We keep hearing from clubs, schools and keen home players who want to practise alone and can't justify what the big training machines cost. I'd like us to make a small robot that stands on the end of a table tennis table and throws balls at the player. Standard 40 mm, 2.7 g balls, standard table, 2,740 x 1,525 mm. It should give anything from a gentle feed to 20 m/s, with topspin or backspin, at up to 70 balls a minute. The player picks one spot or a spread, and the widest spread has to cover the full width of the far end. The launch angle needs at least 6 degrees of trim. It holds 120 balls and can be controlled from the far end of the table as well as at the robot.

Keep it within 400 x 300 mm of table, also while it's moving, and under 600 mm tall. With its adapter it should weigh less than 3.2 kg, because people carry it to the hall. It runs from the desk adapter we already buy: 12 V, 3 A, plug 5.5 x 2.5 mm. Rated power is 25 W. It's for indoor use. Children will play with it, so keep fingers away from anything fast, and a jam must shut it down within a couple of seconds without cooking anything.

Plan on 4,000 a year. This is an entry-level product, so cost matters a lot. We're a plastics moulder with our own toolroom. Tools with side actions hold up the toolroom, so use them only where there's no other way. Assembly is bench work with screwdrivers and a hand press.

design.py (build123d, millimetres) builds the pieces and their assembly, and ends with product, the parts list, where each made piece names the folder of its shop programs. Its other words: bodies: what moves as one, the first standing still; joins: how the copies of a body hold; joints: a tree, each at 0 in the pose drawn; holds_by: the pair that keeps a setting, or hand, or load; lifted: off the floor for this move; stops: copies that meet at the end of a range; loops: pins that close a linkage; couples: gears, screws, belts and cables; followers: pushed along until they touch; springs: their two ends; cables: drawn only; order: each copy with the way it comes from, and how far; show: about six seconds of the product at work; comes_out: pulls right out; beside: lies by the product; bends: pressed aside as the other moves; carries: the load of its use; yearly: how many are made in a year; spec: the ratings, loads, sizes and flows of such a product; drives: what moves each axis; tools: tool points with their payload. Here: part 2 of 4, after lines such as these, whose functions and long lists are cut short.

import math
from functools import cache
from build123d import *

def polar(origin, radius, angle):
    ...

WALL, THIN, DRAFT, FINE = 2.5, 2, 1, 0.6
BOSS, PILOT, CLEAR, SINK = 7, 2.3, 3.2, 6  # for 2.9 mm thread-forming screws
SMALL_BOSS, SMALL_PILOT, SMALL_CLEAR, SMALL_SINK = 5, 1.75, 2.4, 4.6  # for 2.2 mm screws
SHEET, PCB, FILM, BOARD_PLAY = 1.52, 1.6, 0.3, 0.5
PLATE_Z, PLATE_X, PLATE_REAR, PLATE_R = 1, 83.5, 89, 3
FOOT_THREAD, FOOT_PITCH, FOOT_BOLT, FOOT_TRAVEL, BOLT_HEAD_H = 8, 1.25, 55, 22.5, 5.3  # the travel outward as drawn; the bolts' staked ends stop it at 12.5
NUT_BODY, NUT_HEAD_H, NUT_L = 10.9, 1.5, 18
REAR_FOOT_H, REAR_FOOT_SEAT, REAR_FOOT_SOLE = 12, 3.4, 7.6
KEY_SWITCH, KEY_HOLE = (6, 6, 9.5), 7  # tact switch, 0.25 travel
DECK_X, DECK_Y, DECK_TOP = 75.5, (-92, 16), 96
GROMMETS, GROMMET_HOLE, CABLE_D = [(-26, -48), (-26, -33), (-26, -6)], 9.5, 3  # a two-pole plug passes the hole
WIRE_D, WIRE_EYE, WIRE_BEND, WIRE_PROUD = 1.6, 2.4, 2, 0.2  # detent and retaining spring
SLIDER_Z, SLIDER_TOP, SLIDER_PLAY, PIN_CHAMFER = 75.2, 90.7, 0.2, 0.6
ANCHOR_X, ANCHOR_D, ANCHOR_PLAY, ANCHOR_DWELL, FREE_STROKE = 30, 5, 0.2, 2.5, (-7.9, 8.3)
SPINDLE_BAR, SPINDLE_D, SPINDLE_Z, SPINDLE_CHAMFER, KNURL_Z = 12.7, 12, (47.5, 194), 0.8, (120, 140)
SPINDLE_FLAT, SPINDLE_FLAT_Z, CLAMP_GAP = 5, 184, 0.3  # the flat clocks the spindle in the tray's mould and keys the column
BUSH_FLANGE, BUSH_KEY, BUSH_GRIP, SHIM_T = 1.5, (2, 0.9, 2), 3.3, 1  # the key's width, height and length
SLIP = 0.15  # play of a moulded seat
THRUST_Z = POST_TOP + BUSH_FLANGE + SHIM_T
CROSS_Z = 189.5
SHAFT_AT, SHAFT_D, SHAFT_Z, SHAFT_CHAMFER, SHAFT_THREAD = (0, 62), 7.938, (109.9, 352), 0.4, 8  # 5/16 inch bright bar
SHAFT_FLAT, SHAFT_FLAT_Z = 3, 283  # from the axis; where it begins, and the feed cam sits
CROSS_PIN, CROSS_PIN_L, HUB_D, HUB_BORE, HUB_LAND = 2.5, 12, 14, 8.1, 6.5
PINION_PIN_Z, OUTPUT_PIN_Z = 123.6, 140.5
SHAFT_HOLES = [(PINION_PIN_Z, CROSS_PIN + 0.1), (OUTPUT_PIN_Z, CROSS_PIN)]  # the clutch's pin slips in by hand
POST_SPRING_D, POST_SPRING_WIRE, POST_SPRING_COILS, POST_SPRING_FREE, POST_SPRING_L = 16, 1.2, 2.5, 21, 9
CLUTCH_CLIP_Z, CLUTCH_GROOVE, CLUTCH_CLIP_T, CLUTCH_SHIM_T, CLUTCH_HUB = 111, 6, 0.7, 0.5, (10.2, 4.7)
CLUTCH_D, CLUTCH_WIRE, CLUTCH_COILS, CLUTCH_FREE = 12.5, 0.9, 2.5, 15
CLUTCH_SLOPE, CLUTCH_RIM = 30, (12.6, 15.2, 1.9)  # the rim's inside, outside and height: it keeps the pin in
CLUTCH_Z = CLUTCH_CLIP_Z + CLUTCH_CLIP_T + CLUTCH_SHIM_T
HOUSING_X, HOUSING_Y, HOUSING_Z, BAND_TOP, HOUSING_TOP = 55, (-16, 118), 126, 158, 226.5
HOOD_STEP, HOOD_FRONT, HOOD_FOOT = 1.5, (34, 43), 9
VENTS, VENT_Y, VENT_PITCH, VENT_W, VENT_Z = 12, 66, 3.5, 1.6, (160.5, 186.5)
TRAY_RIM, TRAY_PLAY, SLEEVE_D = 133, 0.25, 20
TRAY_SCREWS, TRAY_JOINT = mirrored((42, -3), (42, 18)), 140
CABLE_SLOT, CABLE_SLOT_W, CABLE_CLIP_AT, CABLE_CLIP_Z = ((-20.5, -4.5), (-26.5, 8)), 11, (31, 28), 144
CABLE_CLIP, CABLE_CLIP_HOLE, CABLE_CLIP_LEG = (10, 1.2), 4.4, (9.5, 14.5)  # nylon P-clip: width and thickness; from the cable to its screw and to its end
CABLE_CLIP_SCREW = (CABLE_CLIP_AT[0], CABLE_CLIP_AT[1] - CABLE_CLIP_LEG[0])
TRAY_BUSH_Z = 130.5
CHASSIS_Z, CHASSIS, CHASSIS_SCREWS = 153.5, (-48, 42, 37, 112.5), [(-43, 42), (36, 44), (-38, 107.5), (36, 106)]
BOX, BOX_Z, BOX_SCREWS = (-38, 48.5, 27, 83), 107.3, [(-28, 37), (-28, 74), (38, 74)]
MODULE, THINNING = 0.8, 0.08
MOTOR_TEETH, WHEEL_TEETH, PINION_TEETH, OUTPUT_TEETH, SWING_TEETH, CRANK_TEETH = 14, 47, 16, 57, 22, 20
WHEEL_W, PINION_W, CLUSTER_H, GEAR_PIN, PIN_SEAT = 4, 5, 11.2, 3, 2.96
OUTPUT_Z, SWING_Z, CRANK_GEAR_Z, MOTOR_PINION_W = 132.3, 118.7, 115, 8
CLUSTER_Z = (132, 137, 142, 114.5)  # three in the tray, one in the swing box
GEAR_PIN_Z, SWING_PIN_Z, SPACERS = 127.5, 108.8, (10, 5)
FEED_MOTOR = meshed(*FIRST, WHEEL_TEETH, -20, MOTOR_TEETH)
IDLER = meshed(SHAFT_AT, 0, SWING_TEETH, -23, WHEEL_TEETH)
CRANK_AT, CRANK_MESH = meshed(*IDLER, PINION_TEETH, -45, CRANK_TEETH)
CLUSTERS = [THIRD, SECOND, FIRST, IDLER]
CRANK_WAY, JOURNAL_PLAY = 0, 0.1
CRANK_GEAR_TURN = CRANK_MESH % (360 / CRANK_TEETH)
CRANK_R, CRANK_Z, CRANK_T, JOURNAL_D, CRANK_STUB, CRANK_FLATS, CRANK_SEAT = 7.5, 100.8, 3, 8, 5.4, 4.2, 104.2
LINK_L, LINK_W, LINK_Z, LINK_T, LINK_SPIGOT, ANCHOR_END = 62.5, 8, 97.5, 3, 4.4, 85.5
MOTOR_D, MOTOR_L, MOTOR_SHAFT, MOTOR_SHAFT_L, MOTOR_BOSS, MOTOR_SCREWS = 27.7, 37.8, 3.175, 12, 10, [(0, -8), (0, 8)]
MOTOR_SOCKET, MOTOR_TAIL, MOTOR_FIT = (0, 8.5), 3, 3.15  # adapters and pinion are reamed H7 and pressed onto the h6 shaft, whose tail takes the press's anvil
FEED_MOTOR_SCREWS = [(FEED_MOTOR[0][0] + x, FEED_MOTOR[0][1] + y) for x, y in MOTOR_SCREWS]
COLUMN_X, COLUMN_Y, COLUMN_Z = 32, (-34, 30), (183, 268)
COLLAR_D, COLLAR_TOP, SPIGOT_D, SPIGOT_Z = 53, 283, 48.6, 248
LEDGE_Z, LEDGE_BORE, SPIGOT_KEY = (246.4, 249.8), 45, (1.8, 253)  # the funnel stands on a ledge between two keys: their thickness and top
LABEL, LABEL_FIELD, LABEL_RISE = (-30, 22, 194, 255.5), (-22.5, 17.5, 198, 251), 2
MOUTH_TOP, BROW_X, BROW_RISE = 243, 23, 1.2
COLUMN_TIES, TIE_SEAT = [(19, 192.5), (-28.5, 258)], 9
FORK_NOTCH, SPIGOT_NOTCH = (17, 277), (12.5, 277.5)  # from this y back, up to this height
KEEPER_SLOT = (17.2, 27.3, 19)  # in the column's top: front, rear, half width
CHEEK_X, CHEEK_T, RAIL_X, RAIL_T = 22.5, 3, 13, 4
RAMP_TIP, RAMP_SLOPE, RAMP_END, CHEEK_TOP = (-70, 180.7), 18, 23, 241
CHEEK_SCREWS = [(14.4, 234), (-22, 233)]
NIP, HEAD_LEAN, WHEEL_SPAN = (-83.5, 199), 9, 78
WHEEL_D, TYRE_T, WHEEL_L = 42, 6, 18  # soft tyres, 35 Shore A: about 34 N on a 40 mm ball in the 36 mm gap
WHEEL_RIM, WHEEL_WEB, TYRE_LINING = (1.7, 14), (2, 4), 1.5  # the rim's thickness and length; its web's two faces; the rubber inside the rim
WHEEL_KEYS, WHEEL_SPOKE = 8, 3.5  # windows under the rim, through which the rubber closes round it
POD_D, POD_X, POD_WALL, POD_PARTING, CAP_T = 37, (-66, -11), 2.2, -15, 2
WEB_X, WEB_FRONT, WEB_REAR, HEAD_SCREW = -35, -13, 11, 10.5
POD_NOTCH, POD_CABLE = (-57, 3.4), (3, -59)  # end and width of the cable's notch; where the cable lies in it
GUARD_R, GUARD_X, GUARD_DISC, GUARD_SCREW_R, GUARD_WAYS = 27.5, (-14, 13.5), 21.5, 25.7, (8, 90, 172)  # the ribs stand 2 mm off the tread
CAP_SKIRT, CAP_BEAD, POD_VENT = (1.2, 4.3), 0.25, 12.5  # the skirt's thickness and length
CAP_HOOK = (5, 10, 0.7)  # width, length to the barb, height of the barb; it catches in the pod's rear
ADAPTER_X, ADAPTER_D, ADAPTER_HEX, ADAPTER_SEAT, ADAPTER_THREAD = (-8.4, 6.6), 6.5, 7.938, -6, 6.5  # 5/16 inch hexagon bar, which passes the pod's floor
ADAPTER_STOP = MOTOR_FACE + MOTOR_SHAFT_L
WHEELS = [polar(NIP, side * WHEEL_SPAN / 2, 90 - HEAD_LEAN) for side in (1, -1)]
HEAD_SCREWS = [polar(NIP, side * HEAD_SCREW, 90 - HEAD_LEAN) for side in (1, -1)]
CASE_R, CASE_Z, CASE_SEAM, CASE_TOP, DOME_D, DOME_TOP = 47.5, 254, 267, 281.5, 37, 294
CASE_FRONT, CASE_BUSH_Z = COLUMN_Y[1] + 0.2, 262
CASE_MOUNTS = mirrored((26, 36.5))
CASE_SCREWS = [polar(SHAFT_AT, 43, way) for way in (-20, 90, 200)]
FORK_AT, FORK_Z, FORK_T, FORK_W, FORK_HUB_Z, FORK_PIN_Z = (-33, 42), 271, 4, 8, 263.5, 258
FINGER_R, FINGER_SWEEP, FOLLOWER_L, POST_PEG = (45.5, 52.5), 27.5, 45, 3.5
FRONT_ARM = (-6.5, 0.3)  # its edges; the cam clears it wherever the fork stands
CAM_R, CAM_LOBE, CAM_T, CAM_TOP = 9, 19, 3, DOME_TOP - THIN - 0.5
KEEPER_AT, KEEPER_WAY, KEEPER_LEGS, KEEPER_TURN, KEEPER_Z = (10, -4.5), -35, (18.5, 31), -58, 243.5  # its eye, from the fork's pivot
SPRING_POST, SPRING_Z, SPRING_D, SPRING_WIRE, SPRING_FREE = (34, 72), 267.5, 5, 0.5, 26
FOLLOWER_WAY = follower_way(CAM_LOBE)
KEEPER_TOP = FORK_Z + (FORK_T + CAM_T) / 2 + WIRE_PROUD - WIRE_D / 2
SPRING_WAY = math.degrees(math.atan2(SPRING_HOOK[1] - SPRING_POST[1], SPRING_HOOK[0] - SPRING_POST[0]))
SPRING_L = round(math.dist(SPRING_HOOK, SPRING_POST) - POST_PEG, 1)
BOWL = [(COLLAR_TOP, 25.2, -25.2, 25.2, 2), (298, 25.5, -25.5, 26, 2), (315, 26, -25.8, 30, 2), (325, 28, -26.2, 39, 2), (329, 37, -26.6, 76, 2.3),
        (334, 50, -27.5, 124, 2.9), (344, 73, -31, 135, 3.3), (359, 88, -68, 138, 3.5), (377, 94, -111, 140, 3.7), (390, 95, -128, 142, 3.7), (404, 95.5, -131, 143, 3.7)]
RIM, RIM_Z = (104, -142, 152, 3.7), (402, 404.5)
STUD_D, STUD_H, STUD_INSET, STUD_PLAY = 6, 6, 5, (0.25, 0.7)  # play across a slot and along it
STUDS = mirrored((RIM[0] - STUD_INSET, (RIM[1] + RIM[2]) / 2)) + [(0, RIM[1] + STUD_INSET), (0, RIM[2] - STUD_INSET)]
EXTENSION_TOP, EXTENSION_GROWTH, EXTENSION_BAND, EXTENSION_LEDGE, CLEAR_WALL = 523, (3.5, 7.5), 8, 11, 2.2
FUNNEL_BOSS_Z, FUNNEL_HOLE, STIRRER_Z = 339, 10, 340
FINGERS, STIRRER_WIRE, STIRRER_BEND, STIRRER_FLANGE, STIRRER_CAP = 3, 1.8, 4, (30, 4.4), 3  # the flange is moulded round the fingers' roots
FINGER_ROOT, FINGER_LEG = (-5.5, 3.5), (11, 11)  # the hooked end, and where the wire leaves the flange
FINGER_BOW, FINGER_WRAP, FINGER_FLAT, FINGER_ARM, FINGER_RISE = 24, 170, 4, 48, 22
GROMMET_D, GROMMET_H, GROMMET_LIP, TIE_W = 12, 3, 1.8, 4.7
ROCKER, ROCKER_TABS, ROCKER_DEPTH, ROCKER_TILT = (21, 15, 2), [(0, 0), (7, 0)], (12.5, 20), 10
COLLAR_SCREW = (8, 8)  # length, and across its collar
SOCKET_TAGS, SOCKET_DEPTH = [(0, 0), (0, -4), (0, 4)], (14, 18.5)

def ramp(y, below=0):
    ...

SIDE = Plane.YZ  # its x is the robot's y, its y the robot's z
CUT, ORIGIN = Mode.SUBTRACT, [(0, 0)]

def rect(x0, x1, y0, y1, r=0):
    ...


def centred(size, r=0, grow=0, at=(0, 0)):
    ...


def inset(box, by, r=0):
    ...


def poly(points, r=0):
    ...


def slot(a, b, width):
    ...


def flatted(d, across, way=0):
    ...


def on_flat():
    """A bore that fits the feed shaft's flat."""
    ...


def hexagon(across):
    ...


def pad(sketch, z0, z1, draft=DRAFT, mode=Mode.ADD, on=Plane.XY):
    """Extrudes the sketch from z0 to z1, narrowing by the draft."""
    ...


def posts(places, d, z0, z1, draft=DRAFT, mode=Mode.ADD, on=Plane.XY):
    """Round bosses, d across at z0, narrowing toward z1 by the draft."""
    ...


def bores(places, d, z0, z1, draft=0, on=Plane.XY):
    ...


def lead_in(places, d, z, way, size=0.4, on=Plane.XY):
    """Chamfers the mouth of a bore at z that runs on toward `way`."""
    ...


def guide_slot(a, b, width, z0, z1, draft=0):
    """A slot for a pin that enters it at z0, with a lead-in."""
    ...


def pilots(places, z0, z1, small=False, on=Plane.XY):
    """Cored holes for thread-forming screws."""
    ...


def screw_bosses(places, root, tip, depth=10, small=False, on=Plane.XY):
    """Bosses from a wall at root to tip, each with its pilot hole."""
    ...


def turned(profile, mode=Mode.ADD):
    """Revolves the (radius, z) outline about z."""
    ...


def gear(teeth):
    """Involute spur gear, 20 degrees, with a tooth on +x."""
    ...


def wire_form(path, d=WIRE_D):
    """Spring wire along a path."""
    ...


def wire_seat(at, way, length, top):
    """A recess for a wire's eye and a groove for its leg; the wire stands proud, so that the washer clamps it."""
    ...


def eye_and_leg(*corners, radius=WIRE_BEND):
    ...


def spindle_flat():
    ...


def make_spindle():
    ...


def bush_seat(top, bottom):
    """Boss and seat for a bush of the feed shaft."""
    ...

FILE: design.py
def make_drive_tray():
    outline, floor = (-HOUSING_X, HOUSING_X, *HOUSING_Y), HOUSING_Z + WALL
    with BuildPart() as tray:
        pad(inset(outline, WALL + TRAY_PLAY, 3), TRAY_RIM, HOUSING_Z)
        pad(inset(outline, WALL + TRAY_PLAY + THIN, 1), TRAY_RIM, floor, DRAFT, CUT)
        posts(ORIGIN, SLEEVE_D, HOUSING_Z, THRUST_Z, FINE)
        posts(ORIGIN, SLEEVE_D, floor, CHASSIS_Z, FINE)
        # ribs tie the post to the floor
        for rib in ((8, 34, -0.9, 0.9), (-14, -8, -3.9, -2.1), (-0.9, 0.9, 8, 36), (-HOUSING_X + 4, HOUSING_X - 4, 25, 26.8)):
            pad(rect(*rib), floor, TRAY_JOINT, FINE)
        for rib in ((-0.9, 0.9, 8, 26), (8, 20, -0.9, 0.9)):
            pad(rect(*rib), floor, TRAY_JOINT - 1, FINE)
        add(make_spindle(), mode=CUT)
        posts(TRAY_SCREWS, SINK + 4.6, floor, TRAY_JOINT)
        bores(TRAY_SCREWS, SINK + 0.4, HOUSING_Z, TRAY_JOINT - WALL, DRAFT)
        bores(TRAY_SCREWS, CLEAR, TRAY_JOINT, TRAY_JOINT - WALL)
        screw_bosses(CHASSIS_SCREWS, floor, CHASSIS_Z, 10)
        bores(CHASSIS_SCREWS, 3.8, HOUSING_Z, CHASSIS_Z - 12, DRAFT)  # cored from below
        posts(BOX_SCREWS, BOSS, floor, TRAY_RIM + 2)
        pilots(BOX_SCREWS, HOUSING_Z, TRAY_RIM + 1)
        for (at, _), z in zip(CLUSTERS[:3], CLUSTER_Z):
            posts([at], BOSS + 0.6, floor, z - 0.1)
            bores([at], PIN_SEAT, z, GEAR_PIN_Z)
            lead_in([at], PIN_SEAT, z - 0.1, -1, 0.3)
        bores([IDLER[0]], GEAR_PIN + SLIP, HOUSING_Z, floor)
        bush_seat(TRAY_BUSH_Z, HOUSING_Z)
        # the feed cable's way in, and the boss and saddle for its clip
        guide_slot(*CABLE_SLOT, CABLE_SLOT_W, HOUSING_Z, floor)
        x, y = CABLE_CLIP_SCREW
        posts([(x, y)], BOSS + 0.5, CABLE_CLIP_Z, floor - 0.5, -FINE)
        pad(rect(x - 0.7, x + 0.7, y, CABLE_CLIP_AT[1] + 1.5), CABLE_CLIP_Z, floor - 0.5, -FINE)
        bores([(x, y)], 2.9, CABLE_CLIP_Z, floor, FINE)
    return tray.part


def housing_hull(by):
    """The band and the hood of the drive housing, moved in by `by`."""
    outline = (-HOUSING_X, HOUSING_X, *HOUSING_Y)
    deck, top, foot = BAND_TOP - by, HOUSING_TOP - by, HOOD_FOOT + by
    with BuildSketch() as side:
        add(poly([(HOOD_FRONT[0] - 16, deck - 6), (HOUSING_Y[1] + 5, deck - 6), (HOUSING_Y[1] + 5, top), (HOOD_FRONT[1] + by, top), (HOOD_FRONT[0] + by, deck - 0.3), (HOOD_FRONT[0] - 16, deck - 0.3)]))
        fillet(side.vertices().sort_by_distance((HOOD_FRONT[0] + by, deck, 0))[0], foot)
    with BuildPart() as hood:
        pad(side.sketch, -HOUSING_X, HOUSING_X, 0, on=SIDE)
        pad(inset(outline, HOOD_STEP + by), deck - 6, top + 1, DRAFT, Mode.INTERSECT)
        fillet([e for e in hood.edges() if e.center().Z > deck - 0.4 and e.center().Y > HOOD_FRONT[0] - 15.5 and (abs(e.center().X) > 1 or e.center().Z > top - 1)], 3 - by)
    with BuildPart() as hull:
        pad(inset(outline, by, 5 - by), HOUSING_Z - by, deck)
        fillet(hull.edges().group_by(Axis.Z)[-1], 1 if by else 1.2)
        add(hood.part)
    return hull.part


def vent_slots():
    return [rect(y - VENT_W / 2, y + VENT_W / 2, *VENT_Z) for y in (VENT_Y + k * VENT_PITCH for k in range(VENTS))]


def make_drive_cover():
    with BuildPart() as cover:
        add(housing_hull(0))
        add(housing_hull(WALL), mode=CUT)
        pad(Sketch(vent_slots()), -HOUSING_X, HOUSING_X, 0, CUT, SIDE)
        screw_bosses(TRAY_SCREWS, BAND_TOP - WALL, TRAY_JOINT, 15)
        bores(ORIGIN, SLEEVE_D + SLIP, BAND_TOP, BAND_TOP - WALL)  # hoops the column's sleeve
        lead_in(ORIGIN, SLEEVE_D + SLIP, BAND_TOP, -1, 0.3)
        bores([SHAFT_AT], SHAFT_D + 1.5, HOUSING_TOP, HOUSING_TOP - WALL)
    return cover.part


def chassis_holes():
    return [("plate screws", CHASSIS_SCREWS, CLEAR), ("gear pins", [at for at, _ in CLUSTERS[:3]], GEAR_PIN + 0.1), ("feed shaft", [SHAFT_AT], 12),
            ("motor boss", [FEED_MOTOR[0]], MOTOR_BOSS + 0.1), ("motor screws", FEED_MOTOR_SCREWS, 2.8)]


def make_motor_plate():
    with BuildPart() as plate:
        pad(rect(*CHASSIS, PLATE_R), 0, SHEET, 0)
        for _, places, d in chassis_holes():
            bores(places, d, 0, SHEET)
    return plate.part


def make_motor_pinion():
    """It is pressed on, with the shaft's tail on the anvil, until the flat ram meets the shaft's end. Motor, plate and pinion are one spare."""
    with BuildPart() as pinion:
        pad(gear(MOTOR_TEETH), 0, MOTOR_PINION_W, 0)
        bores(ORIGIN, MOTOR_FIT, 0, MOTOR_PINION_W)
        lead_in(ORIGIN, MOTOR_FIT, MOTOR_PINION_W, -1, 0.3)
    return pinion.part


def gear_web(teeth, hub, z, way):
    """Thins a wheel to a web between hub and rim, from its face at z."""
    rim = MODULE * (teeth / 2 - 1.25) - 2.2
    turned([(hub, z), (rim, z), (rim - 0.1, z + way * THIN), (hub + 0.1, z + way * THIN)], CUT)


def make_cluster_gear():
    top = PINION_W + WHEEL_W
    with BuildPart() as cluster:
        pad(gear(PINION_TEETH), 0, PINION_W, 0)
        pad(gear(WHEEL_TEETH), PINION_W, top, 0)
        gear_web(WHEEL_TEETH, 3.6, top, -1)
        posts(ORIGIN, 7, top - THIN, CLUSTER_H)
        bores(ORIGIN, GEAR_PIN + SLIP, 0, CLUSTER_H)
        lead_in(ORIGIN, GEAR_PIN + SLIP, 0, 1, 0.3)
    return cluster.part


def pinned_hub(bottom, top, pin, mouth):
    """Bore for the feed shaft, and a slot from the hub's end at `mouth` that seats on the cross pin."""
    bores(ORIGIN, HUB_BORE, bottom, top)
    if top - bottom > 2 * HUB_LAND:  # a long bore is relieved below its upper end
        bores(ORIGIN, HUB_BORE + 0.5, bottom, top - HUB_LAND, FINE)
    lead_in(ORIGIN, HUB_BORE, bottom, 1, 0.6)
    way = math.copysign(1, mouth - pin)
    pad(slot((0, pin + way * SLIP / 2), (0, mouth + way * 2), CROSS_PIN + SLIP), -HUB_D, HUB_D, 0, CUT, SIDE)


def make_output_gear():
    pin = OUTPUT_PIN_Z - OUTPUT_Z
    with BuildPart() as wheel:
        pad(gear(OUTPUT_TEETH), 0, WHEEL_W, 0)
        gear_web(OUTPUT_TEETH, HUB_D / 2 - 0.2, WHEEL_W, -1)
        posts(ORIGIN, HUB_D, 1, pin + 2.5)
        posts(ORIGIN, HUB_D, 0, -0.3, 0)
        pinned_hub(-0.3, pin + 2.5, pin, pin + 2.5)
    return wheel.part


def make_swing_pinion():
    """It turns freely on the shaft; the clutch's pin lies in the V across its upper face, inside the rim."""
    slope, (inside, outside, high) = math.radians(CLUTCH_SLOPE), CLUTCH_RIM
    top, root = PINION_W - 0.2, PINION_PIN_Z - SWING_Z - CROSS_PIN / 2 / math.cos(slope)
    with BuildPart() as vee:
        pad(poly([(0, root), *((side * 4, root + 4 * math.tan(slope)) for side in (1, -1))]), -inside, inside, 0, on=SIDE)
        posts(ORIGIN, inside, 0, top, 0, Mode.INTERSECT)
    with BuildPart() as pinion:
        pad(gear(SWING_TEETH), 0, top, 0)
        posts(ORIGIN, CLUTCH_HUB[0], 0, -CLUTCH_HUB[1], FINE)
        posts(ORIGIN, outside, top, top + high)
        bores(ORIGIN, inside, top, top + high, -DRAFT)
        bores(ORIGIN, HUB_BORE, -CLUTCH_HUB[1], top)
        lead_in(ORIGIN, HUB_BORE, top, -1, 0.3)
        add(vee.part, mode=CUT)
    return pinion.part


def coil(d, wire, length):
    with BuildPart() as spring:
        posts(ORIGIN, d, 0, length, 0)
        bores(ORIGIN, d - 2 * wire, 0, length)
    return spring.part


def make_clutch_spring():
    return coil(CLUTCH_D, CLUTCH_WIRE, SWING_Z - CLUTCH_Z)


def make_post_spring():
    return coil(POST_SPRING_D, POST_SPRING_WIRE, POST_SPRING_L)


def make_crank_gear():
    shoulder, end = BOX_Z - 0.25 - CRANK_GEAR_Z, CRANK_SEAT - CRANK_GEAR_Z
    with BuildPart() as wheel:
        pad(gear(CRANK_TEETH), 0, WHEEL_W, 0)
        posts(ORIGIN, JOURNAL_D + 0.1, 0, shoulder, FINE)
        pad(flatted(CRANK_STUB, CRANK_FLATS, CRANK_WAY - CRANK_GEAR_TURN), shoulder, end, 0)
        turned([(0, WHEEL_W), (4.8, WHEEL_W), (4.7, THIN), (2, THIN), (1.95, -1), (0, -1)], CUT)
        pilots(ORIGIN, end, -2, True)
    return wheel.part


def make_crank():
    top, seat = BOX_Z - 0.3 - CRANK_Z, CRANK_SEAT - CRANK_Z
    with BuildPart() as crank:
        pad(slot((0, 0), (CRANK_R, 0), 9), 0, CRANK_T, 0)
        posts(ORIGIN, 8.6, CRANK_T, top)
        pad(flatted(CRANK_STUB + SLIP, CRANK_FLATS + SLIP), top, seat, 0, CUT)
        bores(ORIGIN, SMALL_SINK, 0, THIN)
        bores(ORIGIN, SMALL_CLEAR, THIN, seat)
        bores([(CRANK_R, 0)], LINK_SPIGOT + 0.2, 0, CRANK_T)
    return crank.part


def make_swing_link():
    spigot, pin = CRANK_Z + CRANK_T + 0.2 - LINK_Z, ANCHOR_END - LINK_Z
    with BuildSketch() as flat:
        add(slot((0, 0), (LINK_L, 0), LINK_W))
        Circle(5)
    with BuildPart() as link:
        pad(flat.sketch, 0, LINK_T, 0)
        posts(ORIGIN, 9, 0, -1, 0)
        posts(ORIGIN, LINK_SPIGOT, LINK_T, spigot, 0)
        bores(ORIGIN, SMALL_PILOT, spigot, -1)
        posts([(LINK_L, 0)], LINK_W - 0.6, 0, DECK_TOP + 0.2 - LINK_Z, 0)
        posts([(LINK_L, 0)], ANCHOR_D + 0.1, 0, pin, FINE)
        chamfer(link.edges().group_by(Axis.Z)[0], PIN_CHAMFER)
        bores([(LINK_L, 0)], 2.2, LINK_T, pin + 1.5, FINE)
    return link.part


def make_swing_box():
    floor = BOX_Z + THIN
    with BuildPart() as box:
        pad(rect(*BOX, 3), HOUSING_Z, BOX_Z)
        fillet(box.edges().group_by(Axis.Z)[0], 1)
        pad(inset(BOX, THIN, 1), HOUSING_Z, floor, DRAFT, CUT)
        posts(BOX_SCREWS, SINK + 4.6, floor, HOUSING_Z)
        bores(BOX_SCREWS, SINK + 0.6, BOX_Z, HOUSING_Z - WALL, DRAFT)
        bores(BOX_SCREWS, CLEAR, HOUSING_Z, HOUSING_Z - WALL)
        posts([IDLER[0]], BOSS + 0.6, floor, CLUSTER_Z[3] - 0.1)
        bores([IDLER[0]], PIN_SEAT, CLUSTER_Z[3], SWING_PIN_Z)
        posts([CRANK_AT], JOURNAL_D + 4.4, floor, CRANK_GEAR_Z - 0.1)
        bores([CRANK_AT], JOURNAL_D + 0.1 + JOURNAL_PLAY, CRANK_GEAR_Z, BOX_Z, FINE)
    return box.part


def shaft_profile():
    r, groove, (bottom, top) = SHAFT_D / 2, CLUTCH_GROOVE / 2, SHAFT_Z
    end, low, high = top - SHAFT_THREAD, CLUTCH_CLIP_Z, CLUTCH_CLIP_Z + CLUTCH_CLIP_T + 0.05
    return [(0, bottom), (r - SHAFT_CHAMFER, bottom), (r, bottom + SHAFT_CHAMFER), (r, low), (groove, low), (groove, high), (r, high), (r, top - SHAFT_CHAMFER), (r - SHAFT_CHAMFER, top),
            (1.5, top), (1.5, end), (1.25, end), (1.25, end - 2.5), (0, end - 3.25)]


def make_feed_shaft():
    with BuildPart() as shaft:
        turned(shaft_profile())
        for z, d in SHAFT_HOLES:
            bores([(0, z)], d, -SHAFT_D, SHAFT_D, on=SIDE)
        pad(rect(-SHAFT_D, -SHAFT_FLAT, -SHAFT_D, SHAFT_D), SHAFT_FLAT_Z, SHAFT_Z[1], 0, CUT)  # drives feed cam and stirrer
    return shaft.part


# Column and cradle

def clamp_seam():
    return rect(COLUMN_Y[0], SLEEVE_D / 2 + 3, CHASSIS_Z, SPINDLE_Z[1] + 3)

def column_half(left):
    """A shell of the column on +x. The left one takes the screws' heads, the right one their threads."""
    box, inner = (*COLUMN_Y, *COLUMN_Z), COLUMN_X - WALL
    seat, lugs, mouth, key = CHEEK_X + CHEEK_T, CASE_MOUNTS[1], COLLAR_TOP - 0.2, SPIGOT_NOTCH[0] + 0.1
    with BuildPart() as half:
        pad(rect(*box, 2.5), 0, COLUMN_X, on=SIDE)
        fillet(half.edges().group_by(Axis.X)[-1], 1.5)
        pad(rect(COLUMN_Y[0] - BROW_RISE, COLUMN_Y[0] + 2, MOUTH_TOP - 2, COLUMN_Z[1] - 0.2), 0, BROW_X, on=SIDE)
        posts(ORIGIN, COLLAR_D, COLUMN_Z[1] - 1.5, mouth, 0)
        posts(ORIGIN, SLEEVE_D, COLUMN_Z[0] + 1, CHASSIS_Z, 0)
        split(bisect_by=SIDE)
        pad(rect(*LABEL, 1), COLUMN_X - 0.5, COLUMN_X + LABEL_RISE, 10, on=SIDE)
        pad(rect(*LABEL_FIELD, 1), COLUMN_X + LABEL_RISE, COLUMN_X + LABEL_RISE - FILM, 0, CUT, SIDE)
        pad(inset(box, WALL, 1), 0, inner, DRAFT, CUT, SIDE)
        pad(inset(LABEL, 4, 1), inner - 0.5, inner + LABEL_RISE, 10, CUT, SIDE)
        pad(rect(COLUMN_Y[0] - 4, COLUMN_Y[0] + 3.5, COLUMN_Z[0] - 2, MOUTH_TOP), 0, seat + 0.2, DRAFT, CUT, SIDE)  # the ball's way out
        # inside: the ledge for the funnel's spigot, bosses for the cradle and for the tie screws
        pad(rect(COLUMN_Y[0] + 1.5, key + 1, *LEDGE_Z), inner + LABEL_RISE + 0.3, 0, FINE, on=SIDE)
        screw_bosses(CHEEK_SCREWS, inner + LABEL_RISE, seat, 7, on=SIDE)
        ties = [*COLUMN_TIES, (0, CROSS_Z)]
        if left:
            posts(ties, SINK + 3.6, inner + LABEL_RISE, 0, FINE, on=SIDE)
            bores(ties, SINK + 0.4, COLUMN_X + LABEL_RISE, TIE_SEAT, FINE, SIDE)
            bores(ties, CLEAR + 0.2, 0, TIE_SEAT, FINE, SIDE)
            bores(COLUMN_TIES, 4.9, 0, 1.5, on=SIDE)
        else:
            y, z = COLUMN_TIES[1]
            for rib in ((-2, 2, COLUMN_Z[0] + 1.5, CROSS_Z - 2), (COLUMN_Y[0] + 1.5, y - 1.5, z - 2.2, z + 2.2)):
                pad(rect(*rib), inner, 0, FINE, on=SIDE)
            posts(ties, BOSS - 1.2, 0, inner + LABEL_RISE, -FINE, on=SIDE)
            pilots(ties, 0, 22, on=SIDE)
            posts(COLUMN_TIES, 4.7, 0, -1.3, 0, on=SIDE)
            bores(COLUMN_TIES, PILOT + 0.1, 0, -1.3, on=SIDE)
        bores(ORIGIN, SPIGOT_D + 0.3, COLLAR_TOP, SPIGOT_Z, FINE)
        lead_in(ORIGIN, SPIGOT_D + 0.3, mouth, -1, 0.4)
        pad(rect(key, key + SPIGOT_KEY[0], LEDGE_Z[0], SPIGOT_KEY[1]), inner + LABEL_RISE + 0.3, SPIGOT_NOTCH[0], FINE, on=SIDE)  # the edge of the spigot's notch lies on it
        bores(ORIGIN, LEDGE_BORE, SPIGOT_KEY[1], LEDGE_Z[0])
        # the fork's finger and wire pass through the collar, and the wire through the top
        pad(rect(FORK_NOTCH[0], COLLAR_D / 2 + 1, COLUMN_Z[1] + 0.1, FORK_NOTCH[1]), 0, COLLAR_D / 2, DRAFT, CUT, SIDE)
        pad(rect(*KEEPER_SLOT[:2], COLUMN_Z[1] - 4, COLUMN_Z[1] + 2), 0, KEEPER_SLOT[2], DRAFT, CUT, SIDE)
        # the shells stand apart round the spindle, so that its screw clamps them on it; the left one bears on the flat
        with BuildPart(mode=Mode.PRIVATE) as bore:
            posts(ORIGIN, SPINDLE_BAR, CHASSIS_Z, SPINDLE_Z[1] + 1, 0)
            if left:
                pad(Rot(0, 0, 180) * spindle_flat(), SPINDLE_FLAT_Z + 0.3, SPINDLE_Z[1] + 1, 0, CUT)
        add(bore.part, mode=CUT)
        lead_in(ORIGIN, SPINDLE_BAR, CHASSIS_Z, 1, 0.6)
        pad(clamp_seam(), 0, CLAMP_GAP / 2, 0, CUT, SIDE)
        # a slotted lug carries the round case
        pad(rect(COLUMN_Y[1] - 1.5, lugs[1] + 4.5, CASE_Z - 3, CASE_Z + 0.1), 0, lugs[0] + 4.5, FINE, on=SIDE)
        pad(slot(lugs, (lugs[0] + 8, lugs[1]), CLEAR), CASE_Z + 0.5, CASE_Z - 3.5, 0, CUT)
    return half.part


def make_right_column_shell():
    return column_half(False)


def make_left_column_shell():
    with BuildPart() as shell:
        add(mirror(column_half(True), Plane.YZ, mode=Mode.PRIVATE))
    return shell.part


def cradle_side(outline):
    """A side plate on +x with its rail, the rail's tip and half of the floor."""
    tip = RAMP_TIP[0]
    with BuildPart() as side:
        pad(outline, CHEEK_X, CHEEK_X + CHEEK_T, 0, on=SIDE)
        pad(poly([ramp(tip + 0.1), ramp(RAMP_END - 0.5), ramp(RAMP_END - 0.5, RAIL_T - 0.3), ramp(tip + 2.6, RAIL_T - 0.3), (tip + 2.6, 173.5), (tip + 0.1, 173.5)]), CHEEK_X, RAIL_X, on=SIDE)
        pad(poly([ramp(-57, 7.5), ramp(-36, 7.5), ramp(-36, 10), ramp(-57, 10)]), CHEEK_X, 0.1, FINE, on=SIDE)
        bores(CHEEK_SCREWS, CLEAR, CHEEK_X, CHEEK_X + CHEEK_T, on=SIDE)
    return side.part


def cradle_foot():
    """The lower and inner edge that both side plates share."""
    return [(RAMP_TIP[0], 173), (-56, 172.5), (-35.5, 181.5), ramp(-35.5, RAIL_T), ramp(RAMP_END, RAIL_T), (RAMP_END, CHEEK_TOP), (-30, CHEEK_TOP)]


def make_cheek():
    return cradle_side(poly([*cradle_foot(), (-30, 226.5), (-36, 226.5), (-56, 218), (-58, 187.5), (RAMP_TIP[0], 182.5)]))


def make_cradle():
    lean = 90 - HEAD_LEAN
    front = polar(NIP, -WEB_FRONT - 3, lean + 90)
    with BuildSketch() as arm:
        add(poly([*cradle_foot(), (-52, CHEEK_TOP), (-62, 228), polar(front, 28, lean), polar(front, -28, lean)]))
        for centre in WHEELS:
            add(slot(centre, polar(centre, POD_D, lean + 90), POD_D + 0.6), mode=CUT)  # the pods seat here
    with BuildPart() as right:
        add(cradle_side(arm.sketch))
        pad(poly([ramp(-62, 1), ramp(-59, 1), (-54, 222), (-57, 222)]), CHEEK_X, CHEEK_X - 1.2, 20, on=SIDE)  # stiffening rib
        bores(HEAD_SCREWS, CLEAR, CHEEK_X, CHEEK_X + CHEEK_T, on=SIDE)
    with BuildPart() as cradle:
        add(mirror(right.part, Plane.YZ, mode=Mode.PRIVATE))
    return cradle.part


# Head; z is the wheels' axis, y runs from the lower wheel to the upper one

def pod_centres():
    return [(0, WHEEL_SPAN / 2), (0, -WHEEL_SPAN / 2)]


def motor_screws(centre):
    """They lie in line with the ball's push."""
    return [(centre[0] + x, centre[1] + y) for x, y in MOTOR_SCREWS]


def guard_screws(side):
    return [polar((0, side * WHEEL_SPAN / 2), GUARD_SCREW_R, side * way) for way in GUARD_WAYS]


def guard_flange(side):
    """Half a ring that closes the guard's back, with a lug for each screw."""
    span = side * WHEEL_SPAN / 2
    with BuildSketch() as flange:
        with Locations((0, span)):
            Circle(GUARD_R)
        add(rect(-GUARD_R - 1, GUARD_R + 1, *sorted((span, 2 * span))), mode=Mode.INTERSECT)
        with Locations(*guard_screws(side)):
            Circle(SMALL_BOSS / 2 + 0.3)
    return flange.sketch


def pod_bore():
    return POD_D - 2 * (POD_PARTING - POD_X[0]) * math.tan(math.radians(FINE)) - 2 * POD_WALL


def hook_window():
    wide, catch, _ = CAP_HOOK
    return rect(-wide / 2 - 0.3, wide / 2 + 0.3, catch - 0.2, catch + 2.6)


def pod_reliefs():
    """From the pod's mouth: the groove for the cap's bead, the window for its hook, and two vents through the floor beside the motor."""
    long, deep = CAP_SKIRT[1], POD_X[1] - POD_X[0]
    r, floor = (pod_bore() / 2 - z * math.tan(math.radians(FINE)) for z in (long, deep - WALL))
    with BuildPart() as groove:
        turned([(r - 0.1, long - 2.2), (r + CAP_BEAD, long - 1.7), (r + CAP_BEAD, long - 0.8), (r - 0.1, long - 0.2)])
    with BuildPart() as vents:
        posts(ORIGIN, 2 * floor, deep - WALL, deep, 0)
        pad(centred((2 * POD_VENT, POD_D)), 0, deep, 0, CUT)
    with BuildPart() as window:
        pad(hook_window(), r - 1, POD_D / 2 + 1, 0, on=SIDE)
    return [groove.part, window.part, vents.part]


def make_head_bracket():
    back, face = POD_X
    span, seat = WHEEL_SPAN / 2, -CHEEK_X - CHEEK_T
    with BuildPart() as web:
        pad(rect(WEB_FRONT, WEB_REAR, -span, span), -CHEEK_X, WEB_X)
        fillet(web.edges().group_by(Axis.Z)[0].filter_by(Axis.Y), 4)
        pad(rect(WEB_FRONT + 2.8, WEB_REAR + 1, -span - 1, span + 1), -CHEEK_X, seat, 0, CUT)  # the cradle's arm lies here
        with BuildPart(mode=Mode.PRIVATE) as pocket:
            pad(rect(WEB_FRONT + 2.8, WEB_REAR - WALL, 8 - span, span - 8), seat, WEB_X + WALL)
            bores(pod_centres(), POD_D, seat, WEB_X, -DRAFT)
        add(pocket.part, mode=CUT)
        screw_bosses([(0, HEAD_SCREW), (0, -HEAD_SCREW)], WEB_X + WALL, seat, 7.5)
    with BuildPart() as bracket:
        posts(pod_centres(), POD_D, POD_PARTING, back, FINE)
        posts(pod_centres(), POD_D, POD_PARTING, face, FINE)
        add(web.part)
        for side, centre in zip((1, -1), pod_centres()):
            pad(guard_flange(side), GUARD_X[0] - WALL, GUARD_X[0], 0)
            bores(guard_screws(side), SMALL_CLEAR, GUARD_X[0] - WALL, GUARD_X[0])
            bores(motor_screws(centre), 2.8, face, face - WALL)
            pad(centred((POD_NOTCH[1], 7), at=(POD_CABLE[0], centre[1] - POD_D / 2 + 2)), back, POD_NOTCH[0], DRAFT, CUT)  # for the cable
        bores(pod_centres(), pod_bore(), back, face - WALL, FINE)
        lead_in(pod_centres(), pod_bore(), back, 1, 0.5)
        bores(pod_centres(), MOTOR_BOSS + SLIP, face, face - WALL)
        add([Pos(*centre, back) * relief for centre in pod_centres() for relief in pod_reliefs()], mode=CUT)
    return bracket.part


def make_pod_cap():
    """The skirt's bead snaps into the pod's groove and a hook into its window; a tongue clocks the cap and closes the notch behind the cable."""
    (thick, long), r = CAP_SKIRT, pod_bore() / 2 - 0.15
    rim, bead = pod_bore() / 2 + POD_WALL, pod_bore() / 2 + CAP_BEAD - 0.03
    wide, catch, barb = CAP_HOOK
    with BuildPart() as hook:
        turned([(r - thick, long - 1), (r - 0.1, long - 1), (r - 0.1, catch), (r + barb, catch), (r + barb, catch + 0.5), (r - 0.4, catch + 2.4), (r - thick + 0.15, catch + 2.4)])
        pad(rect(0, POD_D, -wide / 2, wide / 2), 0, catch + 3, FINE, Mode.INTERSECT)
    with BuildPart() as cap:
        turned([(0, -CAP_T), (rim, -CAP_T), (rim, 0), (r, 0), (r, long - 2), (bead, long - 1.6), (bead, long - 1.1), (r - 0.4, long),
                (r - thick, long), (r - thick - 0.1, 0), (0, 0)])
        fillet(cap.edges().group_by(Axis.Z)[0], 1.2)
        add(hook.part)
        pad(centred((POD_NOTCH[1] - 0.4, POD_WALL), at=(POD_CABLE[0], 0.8 - r - POD_WALL / 2)), 0, long - 0.7)
    return cap.part


def adapter_profile():
    """It is pressed onto the loose motor until the shaft meets the floor of the bore."""
    back, end = ADAPTER_X
    return [(MOTOR_FIT / 2 + 0.3, back), (ADAPTER_HEX, back), (ADAPTER_HEX, ADAPTER_SEAT), (ADAPTER_D / 2, ADAPTER_SEAT), (ADAPTER_D / 2, end - 0.5), (ADAPTER_D / 2 - 0.5, end),
            (1.5, end), (1.5, end - ADAPTER_THREAD), (1.25, end - ADAPTER_THREAD), (1.25, ADAPTER_STOP), (MOTOR_FIT / 2, ADAPTER_STOP), (MOTOR_FIT / 2, back + 0.3)]


def make_wheel_adapter():
    with BuildPart() as adapter:
        turned(adapter_profile())
        pad(hexagon(ADAPTER_HEX), *ADAPTER_X, 0, Mode.INTERSECT)
    return adapter.part


def make_wheel_hub():
    """It slips onto the adapter, whose hexagon drives it."""
    rim, half, bore, end, mouth = WHEEL_D / 2 - TYRE_T, WHEEL_RIM[1] / 2, ADAPTER_D / 2 + 0.05, ADAPTER_X[1] + 0.2, ADAPTER_SEAT - THIN
    under, (back, face) = rim - WHEEL_RIM[0], WHEEL_WEB
    with BuildSketch() as windows:
        Circle(under)
        Circle(under - TYRE_LINING + 0.2, mode=CUT)
        for k in range(WHEEL_KEYS // 2):
            Rectangle(WHEEL_D, WHEEL_SPOKE, rotation=k * 360 / WHEEL_KEYS, mode=CUT)
    with BuildPart() as hub:
        turned([(bore, mouth), (6, mouth), (6.15, back), (under, back), (under + 0.15, -half), (rim + 0.1, -half), (rim - 0.1, half), (under + 0.1, half),
                (under, face), (9.6, face), (9.5, end), (8, end), (7.9, face), (5.5, face), (5.45, end), (bore, end)])
        pad(windows.sketch, back, face, 0, CUT)
        pad(hexagon(ADAPTER_HEX + SLIP), mouth, ADAPTER_SEAT, 0, CUT)
        lead_in(ORIGIN, 2 * bore, ADAPTER_SEAT, 1, 0.3)
    return hub.part


def make_tyre():
    """Vulcanised onto the primed hub. It wraps both ends of the rim and closes through the windows, so no edge of the bond lies open to peel."""
    lining, half, (back, face) = WHEEL_D / 2 - TYRE_T - WHEEL_RIM[0] - TYRE_LINING, WHEEL_L / 2, WHEEL_WEB
    with BuildPart() as tyre:
        turned([(lining + 0.2, -half), (WHEEL_D / 2, -half), (WHEEL_D / 2, half), (lining + 0.2, half), (lining, face), (lining, back)])
        fillet(tyre.edges().group_by(Axis.Z)[0] + tyre.edges().group_by(Axis.Z)[-1], 0.8)
        add(make_wheel_hub(), mode=CUT)
    return tyre.part


def make_wheel_guard():
    back, face = GUARD_X
    screws = [polar((0, 0), GUARD_SCREW_R, way) for way in GUARD_WAYS]
    with BuildPart() as guard:
        posts(ORIGIN, 2 * GUARD_R, back, face, FINE)
        bores(ORIGIN, 2 * (GUARD_R - THIN), back, face - THIN, FINE)
        pad(rect(-GUARD_R - 1, GUARD_R + 1, -GUARD_R - 1, -0.6), face, back, DRAFT, CUT)  # open toward the ball
        posts(ORIGIN, 2 * GUARD_DISC, face - THIN, face, 0)
        for root, tip, side in ((face, back, Mode.INTERSECT), (back, face, CUT)):  # each side of a rib has the draft of its mould half
            with BuildPart(mode=Mode.PRIVATE) as ribs:
                posts(screws, SMALL_BOSS + 0.4, root, tip, FINE)
                posts(ORIGIN, 2 * GUARD_R - THIN, back, face, 0, side)
            add(ribs.part)
        pilots(screws, back, back + 9, True)
        bores(screws, 2.4, face, back + 11, FINE)
        turned([(0, face), (10, face), (9.8, face + THIN), (6.6, face + THIN), (6.4, face + 4.5), (0, face + 4.5)])
        turned([(0, face - THIN), (8, face - THIN), (7.9, face), (4.4, face), (4.3, face + 3), (3.5, face + 3), (3.5, face + 4.5), (0, face + 4.5)], CUT)
    return guard.part


# Round case, cam and fork

def case_outline(by):
    with BuildSketch() as outline:
        with Locations(SHAFT_AT):
            Circle(CASE_R - by)
        split(bisect_by=Plane.XZ.offset(-CASE_FRONT - by), keep=Keep.BOTTOM)
    return outline.sketch


def make_case_tray():
    floor = CASE_Z + WALL
    with BuildPart() as tray:
        pad(case_outline(0), CASE_SEAM, CASE_Z)
        fillet(tray.edges().group_by(Axis.Z)[0], 1)
        pad(case_outline(THIN), CASE_SEAM, floor, DRAFT, CUT)
        posts(CASE_SCREWS, SMALL_BOSS + 1, floor, CASE_SEAM, FINE)
        pilots(CASE_SCREWS, CASE_SEAM, floor, True)
        posts(CASE_MOUNTS, BOSS - 0.4, floor, CASE_Z + 9)
        pilots(CASE_MOUNTS, CASE_Z, CASE_Z + 7.5)
        posts([FORK_AT], BOSS + 0.6, floor, FORK_HUB_Z - 0.1)
        bores([FORK_AT], PIN_SEAT, FORK_HUB_Z, FORK_PIN_Z)
        posts([SPRING_POST], POST_PEG + 0.2, floor, CASE_TOP - THIN - 0.5, FINE)
        pad(slot(polar(SPRING_POST, 6, SPRING_WAY), polar(SPRING_POST, -4, SPRING_WAY), 1.8), floor, SPRING_Z - SPRING_D / 2 - 0.1, FINE)  # stiffens the post, and the hook lies on it
        bush_seat(CASE_BUSH_Z, CASE_Z)
    return tray.part


def make_case_cover():
    with BuildPart() as cover:
        posts([SHAFT_AT], 2 * CASE_R, CASE_SEAM, CASE_TOP)
        fillet(cover.edges().group_by(Axis.Z)[-1], 1.5)
        posts([SHAFT_AT], DOME_D, CASE_TOP, DOME_TOP)
        fillet(cover.edges().group_by(Axis.Z)[-1], 1.5)
        bores([SHAFT_AT], 2 * (CASE_R - THIN), CASE_SEAM, CASE_TOP - THIN, DRAFT)
        bores([SHAFT_AT], DOME_D - 2 * THIN, CASE_TOP - THIN, DOME_TOP - THIN, DRAFT)
        bores([SHAFT_AT], SHAFT_D + 2, DOME_TOP, DOME_TOP - THIN)
        posts(CASE_SCREWS, SMALL_SINK + 2.8, CASE_SEAM, CASE_TOP - 1.5, -FINE)
        bores(CASE_SCREWS, SMALL_SINK + 0.2, CASE_TOP, CASE_SEAM + THIN, FINE)
        bores(CASE_SCREWS, SMALL_CLEAR, CASE_SEAM, CASE_SEAM + THIN)
        posts([FORK_AT], BOSS, CASE_TOP - 1, FORK_Z + FORK_T + 0.3)
        bores([FORK_AT], GEAR_PIN + SLIP, FORK_Z + FORK_T, CASE_TOP - THIN)
        bores(ORIGIN, COLLAR_D + 0.8, CASE_TOP + 0.5, CASE_SEAM, DRAFT)  # round the collar
        pad(rect(-COLUMN_X - 1, COLUMN_X + 1, 0, CASE_FRONT), CASE_SEAM, COLUMN_Z[1] + 0.3, 0, CUT)  # over the column
    return cover.part


def make_feed_cam():
    """Two lobes: two balls a turn. It slips onto the shaft's flat, and the case cover keeps it there."""
    bottom, seat, top = CASE_BUSH_Z + BUSH_FLANGE + 0.5 - FORK_Z, SHAFT_FLAT_Z - FORK_Z, CAM_TOP - FORK_Z
    with BuildPart() as cam:
        with BuildSketch(Plane.XY.offset((FORK_T - CAM_T) / 2)):
            Ellipse(CAM_LOBE, CAM_R, rotation=FOLLOWER_WAY + 90)
        extrude(amount=CAM_T)
        posts(ORIGIN, HUB_D, FORK_T / 2, top, FINE)
        posts(ORIGIN, HUB_D, FORK_T / 2, bottom, FINE)
        bores(ORIGIN, HUB_BORE + 0.45, bottom, seat, FINE)
        lead_in(ORIGIN, HUB_BORE + 0.45, bottom, 1, 0.4)
        pad(on_flat(), seat, top, -FINE, CUT)
    return cam.part


def make_feed_fork():
    """The front arm, along +x, carries the curved finger that enters the neck; the rear arm lies on the cam; a stub carries the retaining spring."""
    (inner, outer), low, high = FINGER_R, (FORK_T - CAM_T) / 2, (FORK_T + CAM_T) / 2
    hook, (front, back) = polar((0, 0), FOLLOWER_L, FOLLOWER_WAY), FRONT_ARM
    corner = lambda radius, y: (math.sqrt(radius ** 2 - y ** 2), y)
    with BuildSketch() as flat:
        with BuildLine():
            Line((0, back), corner(outer, back))
            RadiusArc(corner(outer, back), polar((0, 0), outer, -FINGER_SWEEP), outer)
            Line(polar((0, 0), outer, -FINGER_SWEEP), polar((0, 0), inner, -FINGER_SWEEP))
            RadiusArc(polar((0, 0), inner, -FINGER_SWEEP), corner(inner, front), -inner)
            Polyline(corner(inner, front), (3, front), (0, -FORK_W / 2), (0, back))
        make_face()
        add(slot((0, 0), hook, FORK_W))
        add(slot(KEEPER_AT, polar(KEEPER_AT, 5, KEEPER_WAY), 10))
        Circle(FORK_W / 2 + 0.8)
    with BuildPart() as fork:
        pad(flat.sketch, low, high, 0)
        tip = polar((0, 0), (inner + outer) / 2, -FINGER_SWEEP)
        chamfer(fork.edges().sort_by_distance((*tip, 0))[0], 1.5)  # passes over the lowest ball
        posts(ORIGIN, FORK_W - 0.2, FORK_T / 2, FORK_HUB_Z - FORK_Z)
        posts(ORIGIN, FORK_W - 0.2, FORK_T / 2, FORK_T)
        posts([hook], POST_PEG + 0.2, FORK_T / 2, CASE_Z + WALL + 0.5 - FORK_Z, FINE)
        posts([KEEPER_AT], SMALL_BOSS, FORK_T / 2, -3)
        bores([KEEPER_AT], SMALL_PILOT, high, -3)
        wire_seat(KEEPER_AT, KEEPER_WAY, 12, high)
        bores(ORIGIN, GEAR_PIN + SLIP, FORK_T, FORK_HUB_Z - FORK_Z)
    return fork.part


def keeper_path():
    """From its eye on the fork down behind the neck, then forward under the lowest ball."""
    knee, drop = (KEEPER_LEGS[0], -WIRE_EYE), KEEPER_Z - KEEPER_TOP
    return eye_and_leg((*knee, 0), (*knee, drop), (*polar(knee, KEEPER_LEGS[1], KEEPER_TURN), drop), radius=3)


def make_retaining_spring():
    return wire_form(keeper_path())


def make_fork_spring():
    return coil(SPRING_D, SPRING_WIRE, SPRING_L)


# Hopper

def oblong(z, half, front, rear, full, grow=0):
    """The hopper's outline at height z: round ends."""
    count, long = 32, (rear - front) / 2 + grow
    turns = [2 * math.pi * k / count for k in range(count)]
    radii = []
    for t in turns:
        low, high = 0, 1.5
        for _ in range(30):
            r = (low + high) / 2
            low, high = (r, high) if (r * math.cos(t)) ** 2 + abs(r * math.sin(t)) ** full < 1 else (low, r)
        radii.append(r)
    points = [Vector((half + grow) * r * math.cos(t), (front + rear) / 2 + long * r * math.sin(t), z) for r, t in zip(radii, turns)]
    return Face(Wire([Edge.make_spline(points, periodic=True, parameters=list(range(count + 1)))]))


@cache
def bowl(by):
    """The funnel's body, moved in and up by `by`; its rows are smoothed by cutting their corners twice."""
    rows = BOWL
    for _ in range(2):
        rows = [rows[0], *(tuple(a + (b - a) * t for a, b in zip(p, q)) for p, q in zip(rows, rows[1:]) for t in (0.25, 0.75)), rows[-1]]
    rows = [rows[0], *rows[3:-3], rows[-1]]
    return Solid.make_loft([oblong(z + by * (1 if k else -1), *row, -by).outer_wire() for k, (z, *row) in enumerate(rows)])


def make_funnel():
    with BuildPart() as funnel:
        add(bowl(0))
        extrude(oblong(RIM_Z[0], *RIM), RIM_Z[1] - RIM_Z[0], dir=(0, 0, 1))
        posts(ORIGIN, SPIGOT_D, COLLAR_TOP, SPIGOT_Z, FINE)
        add(bowl(THIN), mode=CUT)
        bores(ORIGIN, SPIGOT_D - 3.2, COLLAR_TOP, SPIGOT_Z, FINE)
        pad(rect(-SPIGOT_D, SPIGOT_D, SPIGOT_NOTCH[0], SPIGOT_D), SPIGOT_Z, SPIGOT_NOTCH[1], DRAFT, CUT)  # for the fork and the retaining spring
        with BuildPart(mode=Mode.PRIVATE) as boss:
            posts([SHAFT_AT], FUNNEL_HOLE + 4.4, FUNNEL_BOSS_Z, FUNNEL_BOSS_Z - 20, -DRAFT)
            add(bowl(THIN / 2), mode=Mode.INTERSECT)
        add(boss.part)
        bores([SHAFT_AT], FUNNEL_HOLE, FUNNEL_BOSS_Z, FUNNEL_BOSS_Z - 20, -FINE)  # the shaft runs free in it
        posts(STUDS, STUD_D, RIM_Z[1], RIM_Z[1] + STUD_H, 2)
        fillet(funnel.edges().group_by(Axis.Z)[-1], 2)
        bores(STUDS, 2.4, RIM_Z[0], RIM_Z[1] + STUD_H - THIN, DRAFT)
    return funnel.part


def extension_hull(by):
    """The clear wall's body, moved in by `by`: a rounded foot, a leaning side and a wider band at the top."""
    low, high = EXTENSION_GROWTH
    z, band = RIM_Z[1] + by, EXTENSION_TOP - EXTENSION_BAND + by / 2
    foot = [(z + 4 - 4 * math.cos(a), low - 4 + 4 * math.sin(a) - by * (0.6 + 0.4 * math.sin(a))) for a in map(math.radians, (0, 35, 65, 88))]
    rows = [*foot, (band - 1.5, high - by), (band, high + 1.2 - by), (EXTENSION_TOP + by, high + 1.5 - by)]
    return Solid.make_loft([oblong(z, *RIM, grow).outer_wire() for z, grow in rows], ruled=True)


def make_extension():
    with BuildPart() as extension:
        add(extension_hull(0))
        add(extension_hull(CLEAR_WALL), mode=CUT)
        extrude(oblong(RIM_Z[1] - 1, *RIM, -EXTENSION_LEDGE), CLEAR_WALL + 2, dir=(0, 0, 1), mode=CUT)
        across, along = STUD_PLAY
        for at in STUDS:  # slots that point at the middle take up the two mouldings' shrinkage
            ends = [polar(at, side * (along - across), 0 if at[0] else 90) for side in (-1, 1)]
            pad(slot(*ends, STUD_D + 2 * across), RIM_Z[1], RIM_Z[1] + CLEAR_WALL, 0, CUT)
    return extension.part


def finger_path():
    """From its hooked root round a wide bow, which the balls wind tighter; the arm trails and rises, and its end is turned back."""
    with BuildLine() as path:
        FilletPolyline(FINGER_ROOT, (FINGER_ROOT[0], FINGER_LEG[1]), FINGER_LEG, radius=STIRRER_BEND)
        bow = JernArc(FINGER_LEG, (1, 0), FINGER_BOW, -FINGER_WRAP)
        knee, rise = bow @ 1 + bow % 1 * FINGER_FLAT, math.radians(FINGER_RISE)
        way = bow % 1 * math.cos(rise) + Vector(0, 0, math.sin(rise))
        tip, aside = knee + way * FINGER_ARM, (bow % 1).cross(Vector(0, 0, 1))
        FilletPolyline(bow @ 1, knee, tip, radius=STIRRER_BEND)
        ThreePointArc(tip, tip + (way + aside) * STIRRER_BEND, tip + aside * 2 * STIRRER_BEND)
    return Wire(path.edges())


@cache
def make_stirrer_finger():
    return wire_form(finger_path(), STIRRER_WIRE)


def finger_places():
    return [Pos(0, 0, STIRRER_FLANGE[1] / 2) * Rot(0, 0, k * 360 / FINGERS) for k in range(FINGERS)]


def stirrer_cap():
    """A cap on the feed shaft's flat."""
    end, (across, thick) = SHAFT_Z[1] - STIRRER_Z, STIRRER_FLANGE
    with BuildPart() as cap:
        for face in (0, thick):
            posts(ORIGIN, across, thick / 2, face)
        posts(ORIGIN, HUB_D + 0.4, thick, end + STIRRER_CAP)
        bores(ORIGIN, HUB_BORE + 0.5, 0, end - HUB_LAND, FINE)
        lead_in(ORIGIN, HUB_BORE + 0.5, 0, 1)
        pad(on_flat(), end - HUB_LAND, end, 0, CUT)
        bores(ORIGIN, 3.3, end, end + STIRRER_CAP)
    return cap.part


def make_stirrer_hub():
    """The cap, moulded over the fingers' roots."""
    with BuildPart() as hub:
        add(stirrer_cap())
        add([place * make_stirrer_finger() for place in finger_places()], mode=CUT)
    return hub.part


# Standard parts

@cache
def pan_screw(d, length, head, high, point):
    with BuildPart() as screw:
        turned([(0, -length), (d / 2 - point * 0.45 if point > 1 else d / 2 - point, -length), (d / 2, point - length), (d / 2, 0), (head / 2, 0), (head / 2, high), (0, high)])
        fillet(screw.edges().group_by(Axis.Z)[-1], high * 0.5)
        for size in ((head * 0.55, head * 0.13), (head * 0.13, head * 0.55)):  # cross recess
            pad(centred(size), high, high * 0.35, 0, CUT)
    return screw.part


def make_tapping_screw(d, length):
    return pan_screw(d, length, *{2.2: (4.2, 1.8), 2.9: (5.5, 2.4), 3.5: (6.6, 2.9)}[d], 0.8 * d)


def make_collar_screw():
    with BuildPart() as screw:
        add(make_tapping_screw(2.2, COLLAR_SCREW[0]))
        posts(ORIGIN, COLLAR_SCREW[1], 0, 0.6, 0)
    return screw.part


def make_machine_screw(d, length):
    return pan_screw(d, length, *{2.5: (5, 2.1), 3: (5.6, 2.4)}[d], 0.3)


def make_washer(bore, outside, thick):
    with BuildPart() as washer:
        turned([(bore / 2, 0), (outside / 2, 0), (outside / 2, thick), (bore / 2, thick)])
    return washer.part


def make_dowel_pin(length, d=GEAR_PIN):
    with BuildPart() as pin:
        posts(ORIGIN, d, 0, length, 0)
        chamfer(pin.edges().filter_by(GeomType.CIRCLE), d / 10)
    return pin.part


def make_cross_pin():
    with BuildPart() as pin:
        Cylinder(CROSS_PIN / 2, CROSS_PIN_L)
        chamfer(pin.edges().filter_by(GeomType.CIRCLE), 0.25)
        Cylinder(CROSS_PIN / 2 - 0.5, CROSS_PIN_L, mode=CUT)
        pad(rect(0, CROSS_PIN, -0.15, 0.15), -CROSS_PIN_L, CROSS_PIN_L, 0, CUT)
    return pin.part


def make_clip(groove, thick):
    r = groove / 2
    with BuildPart() as clip:
        turned([(r, 0), (groove, 0), (groove, thick), (r, thick)])
        pad(poly([(r * x, r * y) for x, y in ((0, -0.84), (1, -0.84), (2.2, -1.2), (2.2, 1.2), (1, 0.84), (0, 0.84))]), 0, thick, 0, CUT)
        bores([polar((0, 0), 0.9 * r, way) for way in (125, 235)], 1.08 * r, 0, thick)
    return clip.part


def make_cable_tie():
    """Drawn tight round a cable along z, its head on +x."""
    r = CABLE_D / 2
    with BuildPart() as tie:
        turned([(r, -1.25), (r + 1, -1.25), (r + 1, 1.25), (r, 1.25)])
        pad(rect(r, r + 3.6, -2.5, 2.5, 1), -TIE_W / 2, TIE_W / 2, 0)
    return tie.part


def make_cable_clip():
    """Drawn shut round a cable along y; its legs lie on z = 0, toward +x."""
    (wide, thick), (screw, end), r = CABLE_CLIP, CABLE_CLIP_LEG, CABLE_D / 2
    with BuildSketch() as band:
        with Locations((0, r + thick)):
            Circle(r + thick)
        add(rect(0, end, 0, 2 * thick))
        with Locations((0, r + thick)):
            Circle(r, mode=CUT)
    with BuildPart() as clip:
        pad(band.sketch, -wide / 2, wide / 2, 0, on=Plane.XZ)
        fillet(clip.edges().filter_by(Axis.Z).group_by(Axis.X)[-1], 0.4 * wide)
        bores([(screw, 0)], CABLE_CLIP_HOLE, 0, 2 * thick)
    return clip.part


def make_key_switch():
    with BuildPart() as switch:
        pad(centred(KEY_SWITCH), 0, 3.6, 0)
        posts(ORIGIN, 3.5, 3.6, KEY_SWITCH[2], 2)
    return switch.part


def make_foot_bolt():
    with BuildPart() as bolt:
        pad(hexagon(13), 0, BOLT_HEAD_H, 0)
        posts(ORIGIN, FOOT_THREAD, 0, -FOOT_BOLT, 0)
        chamfer(bolt.edges().group_by(Axis.Z)[0], 0.6)
    return bolt.part

def make_foot_nut():
    end = NUT_HEAD_H - NUT_L
    with BuildPart() as nut:
        turned([(4.5, NUT_HEAD_H), (8, NUT_HEAD_H), (8, 0), (NUT_BODY / 2, 0), (NUT_BODY / 2, end + 0.4), (NUT_BODY / 2 - 0.4, end), (FOOT_THREAD / 2, end), (FOOT_THREAD / 2, end + 8), (4.5, end + 8)])
    return nut.part


def make_rear_foot():
    with BuildPart() as foot:
        turned([(2.15, 0), (10, 0), (8.5, -REAR_FOOT_H), (4.5, -REAR_FOOT_H), (4.5, -REAR_FOOT_SEAT), (5.3, -REAR_FOOT_SEAT), (5.3, 1 - REAR_FOOT_SEAT), (2.15, 1 - REAR_FOOT_SEAT)])
        fillet(foot.edges().group_by(Axis.Z)[0].sort_by(SortBy.RADIUS)[-1], 1)
    return foot.part


def make_grommet():
    r, hole, bore = GROMMET_D / 2, GROMMET_HOLE / 2, CABLE_D / 2  # as stretched on its cable
    with BuildPart() as grommet:
        turned([(bore, GROMMET_H), (r, GROMMET_H), (r, 0), (hole, 0), (hole, -WALL), (hole + 0.8, -WALL), (hole - 0.5, -WALL - GROMMET_LIP), (bore, -WALL - GROMMET_LIP)])
        fillet(grommet.edges().group_by(Axis.Z)[-1].sort_by(SortBy.RADIUS)[-1], GROMMET_H - 0.5)
    return grommet.part


def make_motor():
    with BuildPart() as motor:
        posts(ORIGIN, MOTOR_D, 0, 5.5 - MOTOR_L, 0)
        fillet(motor.edges().group_by(Axis.Z)[-1], 0.9)
        posts(ORIGIN, MOTOR_D - 1, 5.5 - MOTOR_L, -MOTOR_L, 0)
        posts(ORIGIN, MOTOR_BOSS, 2, -MOTOR_L - 2.5, 0)
        bores(ORIGIN, MOTOR_SHAFT + 0.04, 2, -MOTOR_L - 2.5)
        bores(MOTOR_SCREWS, 2.5, 0, -3.5)
    return motor.part


def make_motor_shaft():
    with BuildPart() as shaft:
        posts(ORIGIN, MOTOR_SHAFT, -MOTOR_L - MOTOR_TAIL, MOTOR_SHAFT_L, 0)
        chamfer(shaft.edges().group_by(Axis.Z)[-1], 0.2)
    return shaft.part


def make_socket():
    with BuildPart() as socket:
        pad(flatted(12, 11), 0, -SOCKET_DEPTH[0], 0)
        posts(ORIGIN, 13.8, 0, 2, 0)
        chamfer(socket.edges().group_by(Axis.Z)[-1], 0.5)
        turned([(1.22, -8), (3.15, -8), (3.15, 2), (0, 2), (0, 1), (1.22, 1)], CUT)
        for at in SOCKET_TAGS:
            pad(centred((2.2, 0.4), at=at), -SOCKET_DEPTH[0], -SOCKET_DEPTH[1], 0)
    return socket.part


def make_socket_nut():
    with BuildPart() as nut:
        with BuildSketch():
            RegularPolygon(7, 6, major_radius=False)
            Circle(6, mode=CUT)
        extrude(amount=-4.3)
    return nut.part


def make_switch():
    long, wide, rim = ROCKER
    with BuildPart() as switch:
        pad(centred((long, wide), 1), 0, rim, 0)
        chamfer(switch.edges().group_by(Axis.Z)[-1], 0.5)
        pad(centred((18.9, 12.7)), 0, -ROCKER_DEPTH[0], 0)
        for side in (-1, 1):  # snap wedges
            pad(poly([(side * 9.4, -WALL + 0.5), (side * 10.15, -WALL - 0.4), (side * 9.4, -8)]), -2.9, 2.9, 0, on=Plane.XZ)
        pad(centred((16.9, 11.3)), rim, -4.6, 0, CUT)
        bores([(0, rim / 2)], 1.3, -6.1, 6.1, on=Plane.XZ)
        for at in ROCKER_TABS:
            pad(centred((0.8, 4.8), at=at), -ROCKER_DEPTH[0], -ROCKER_DEPTH[1], 0)
    return switch.part
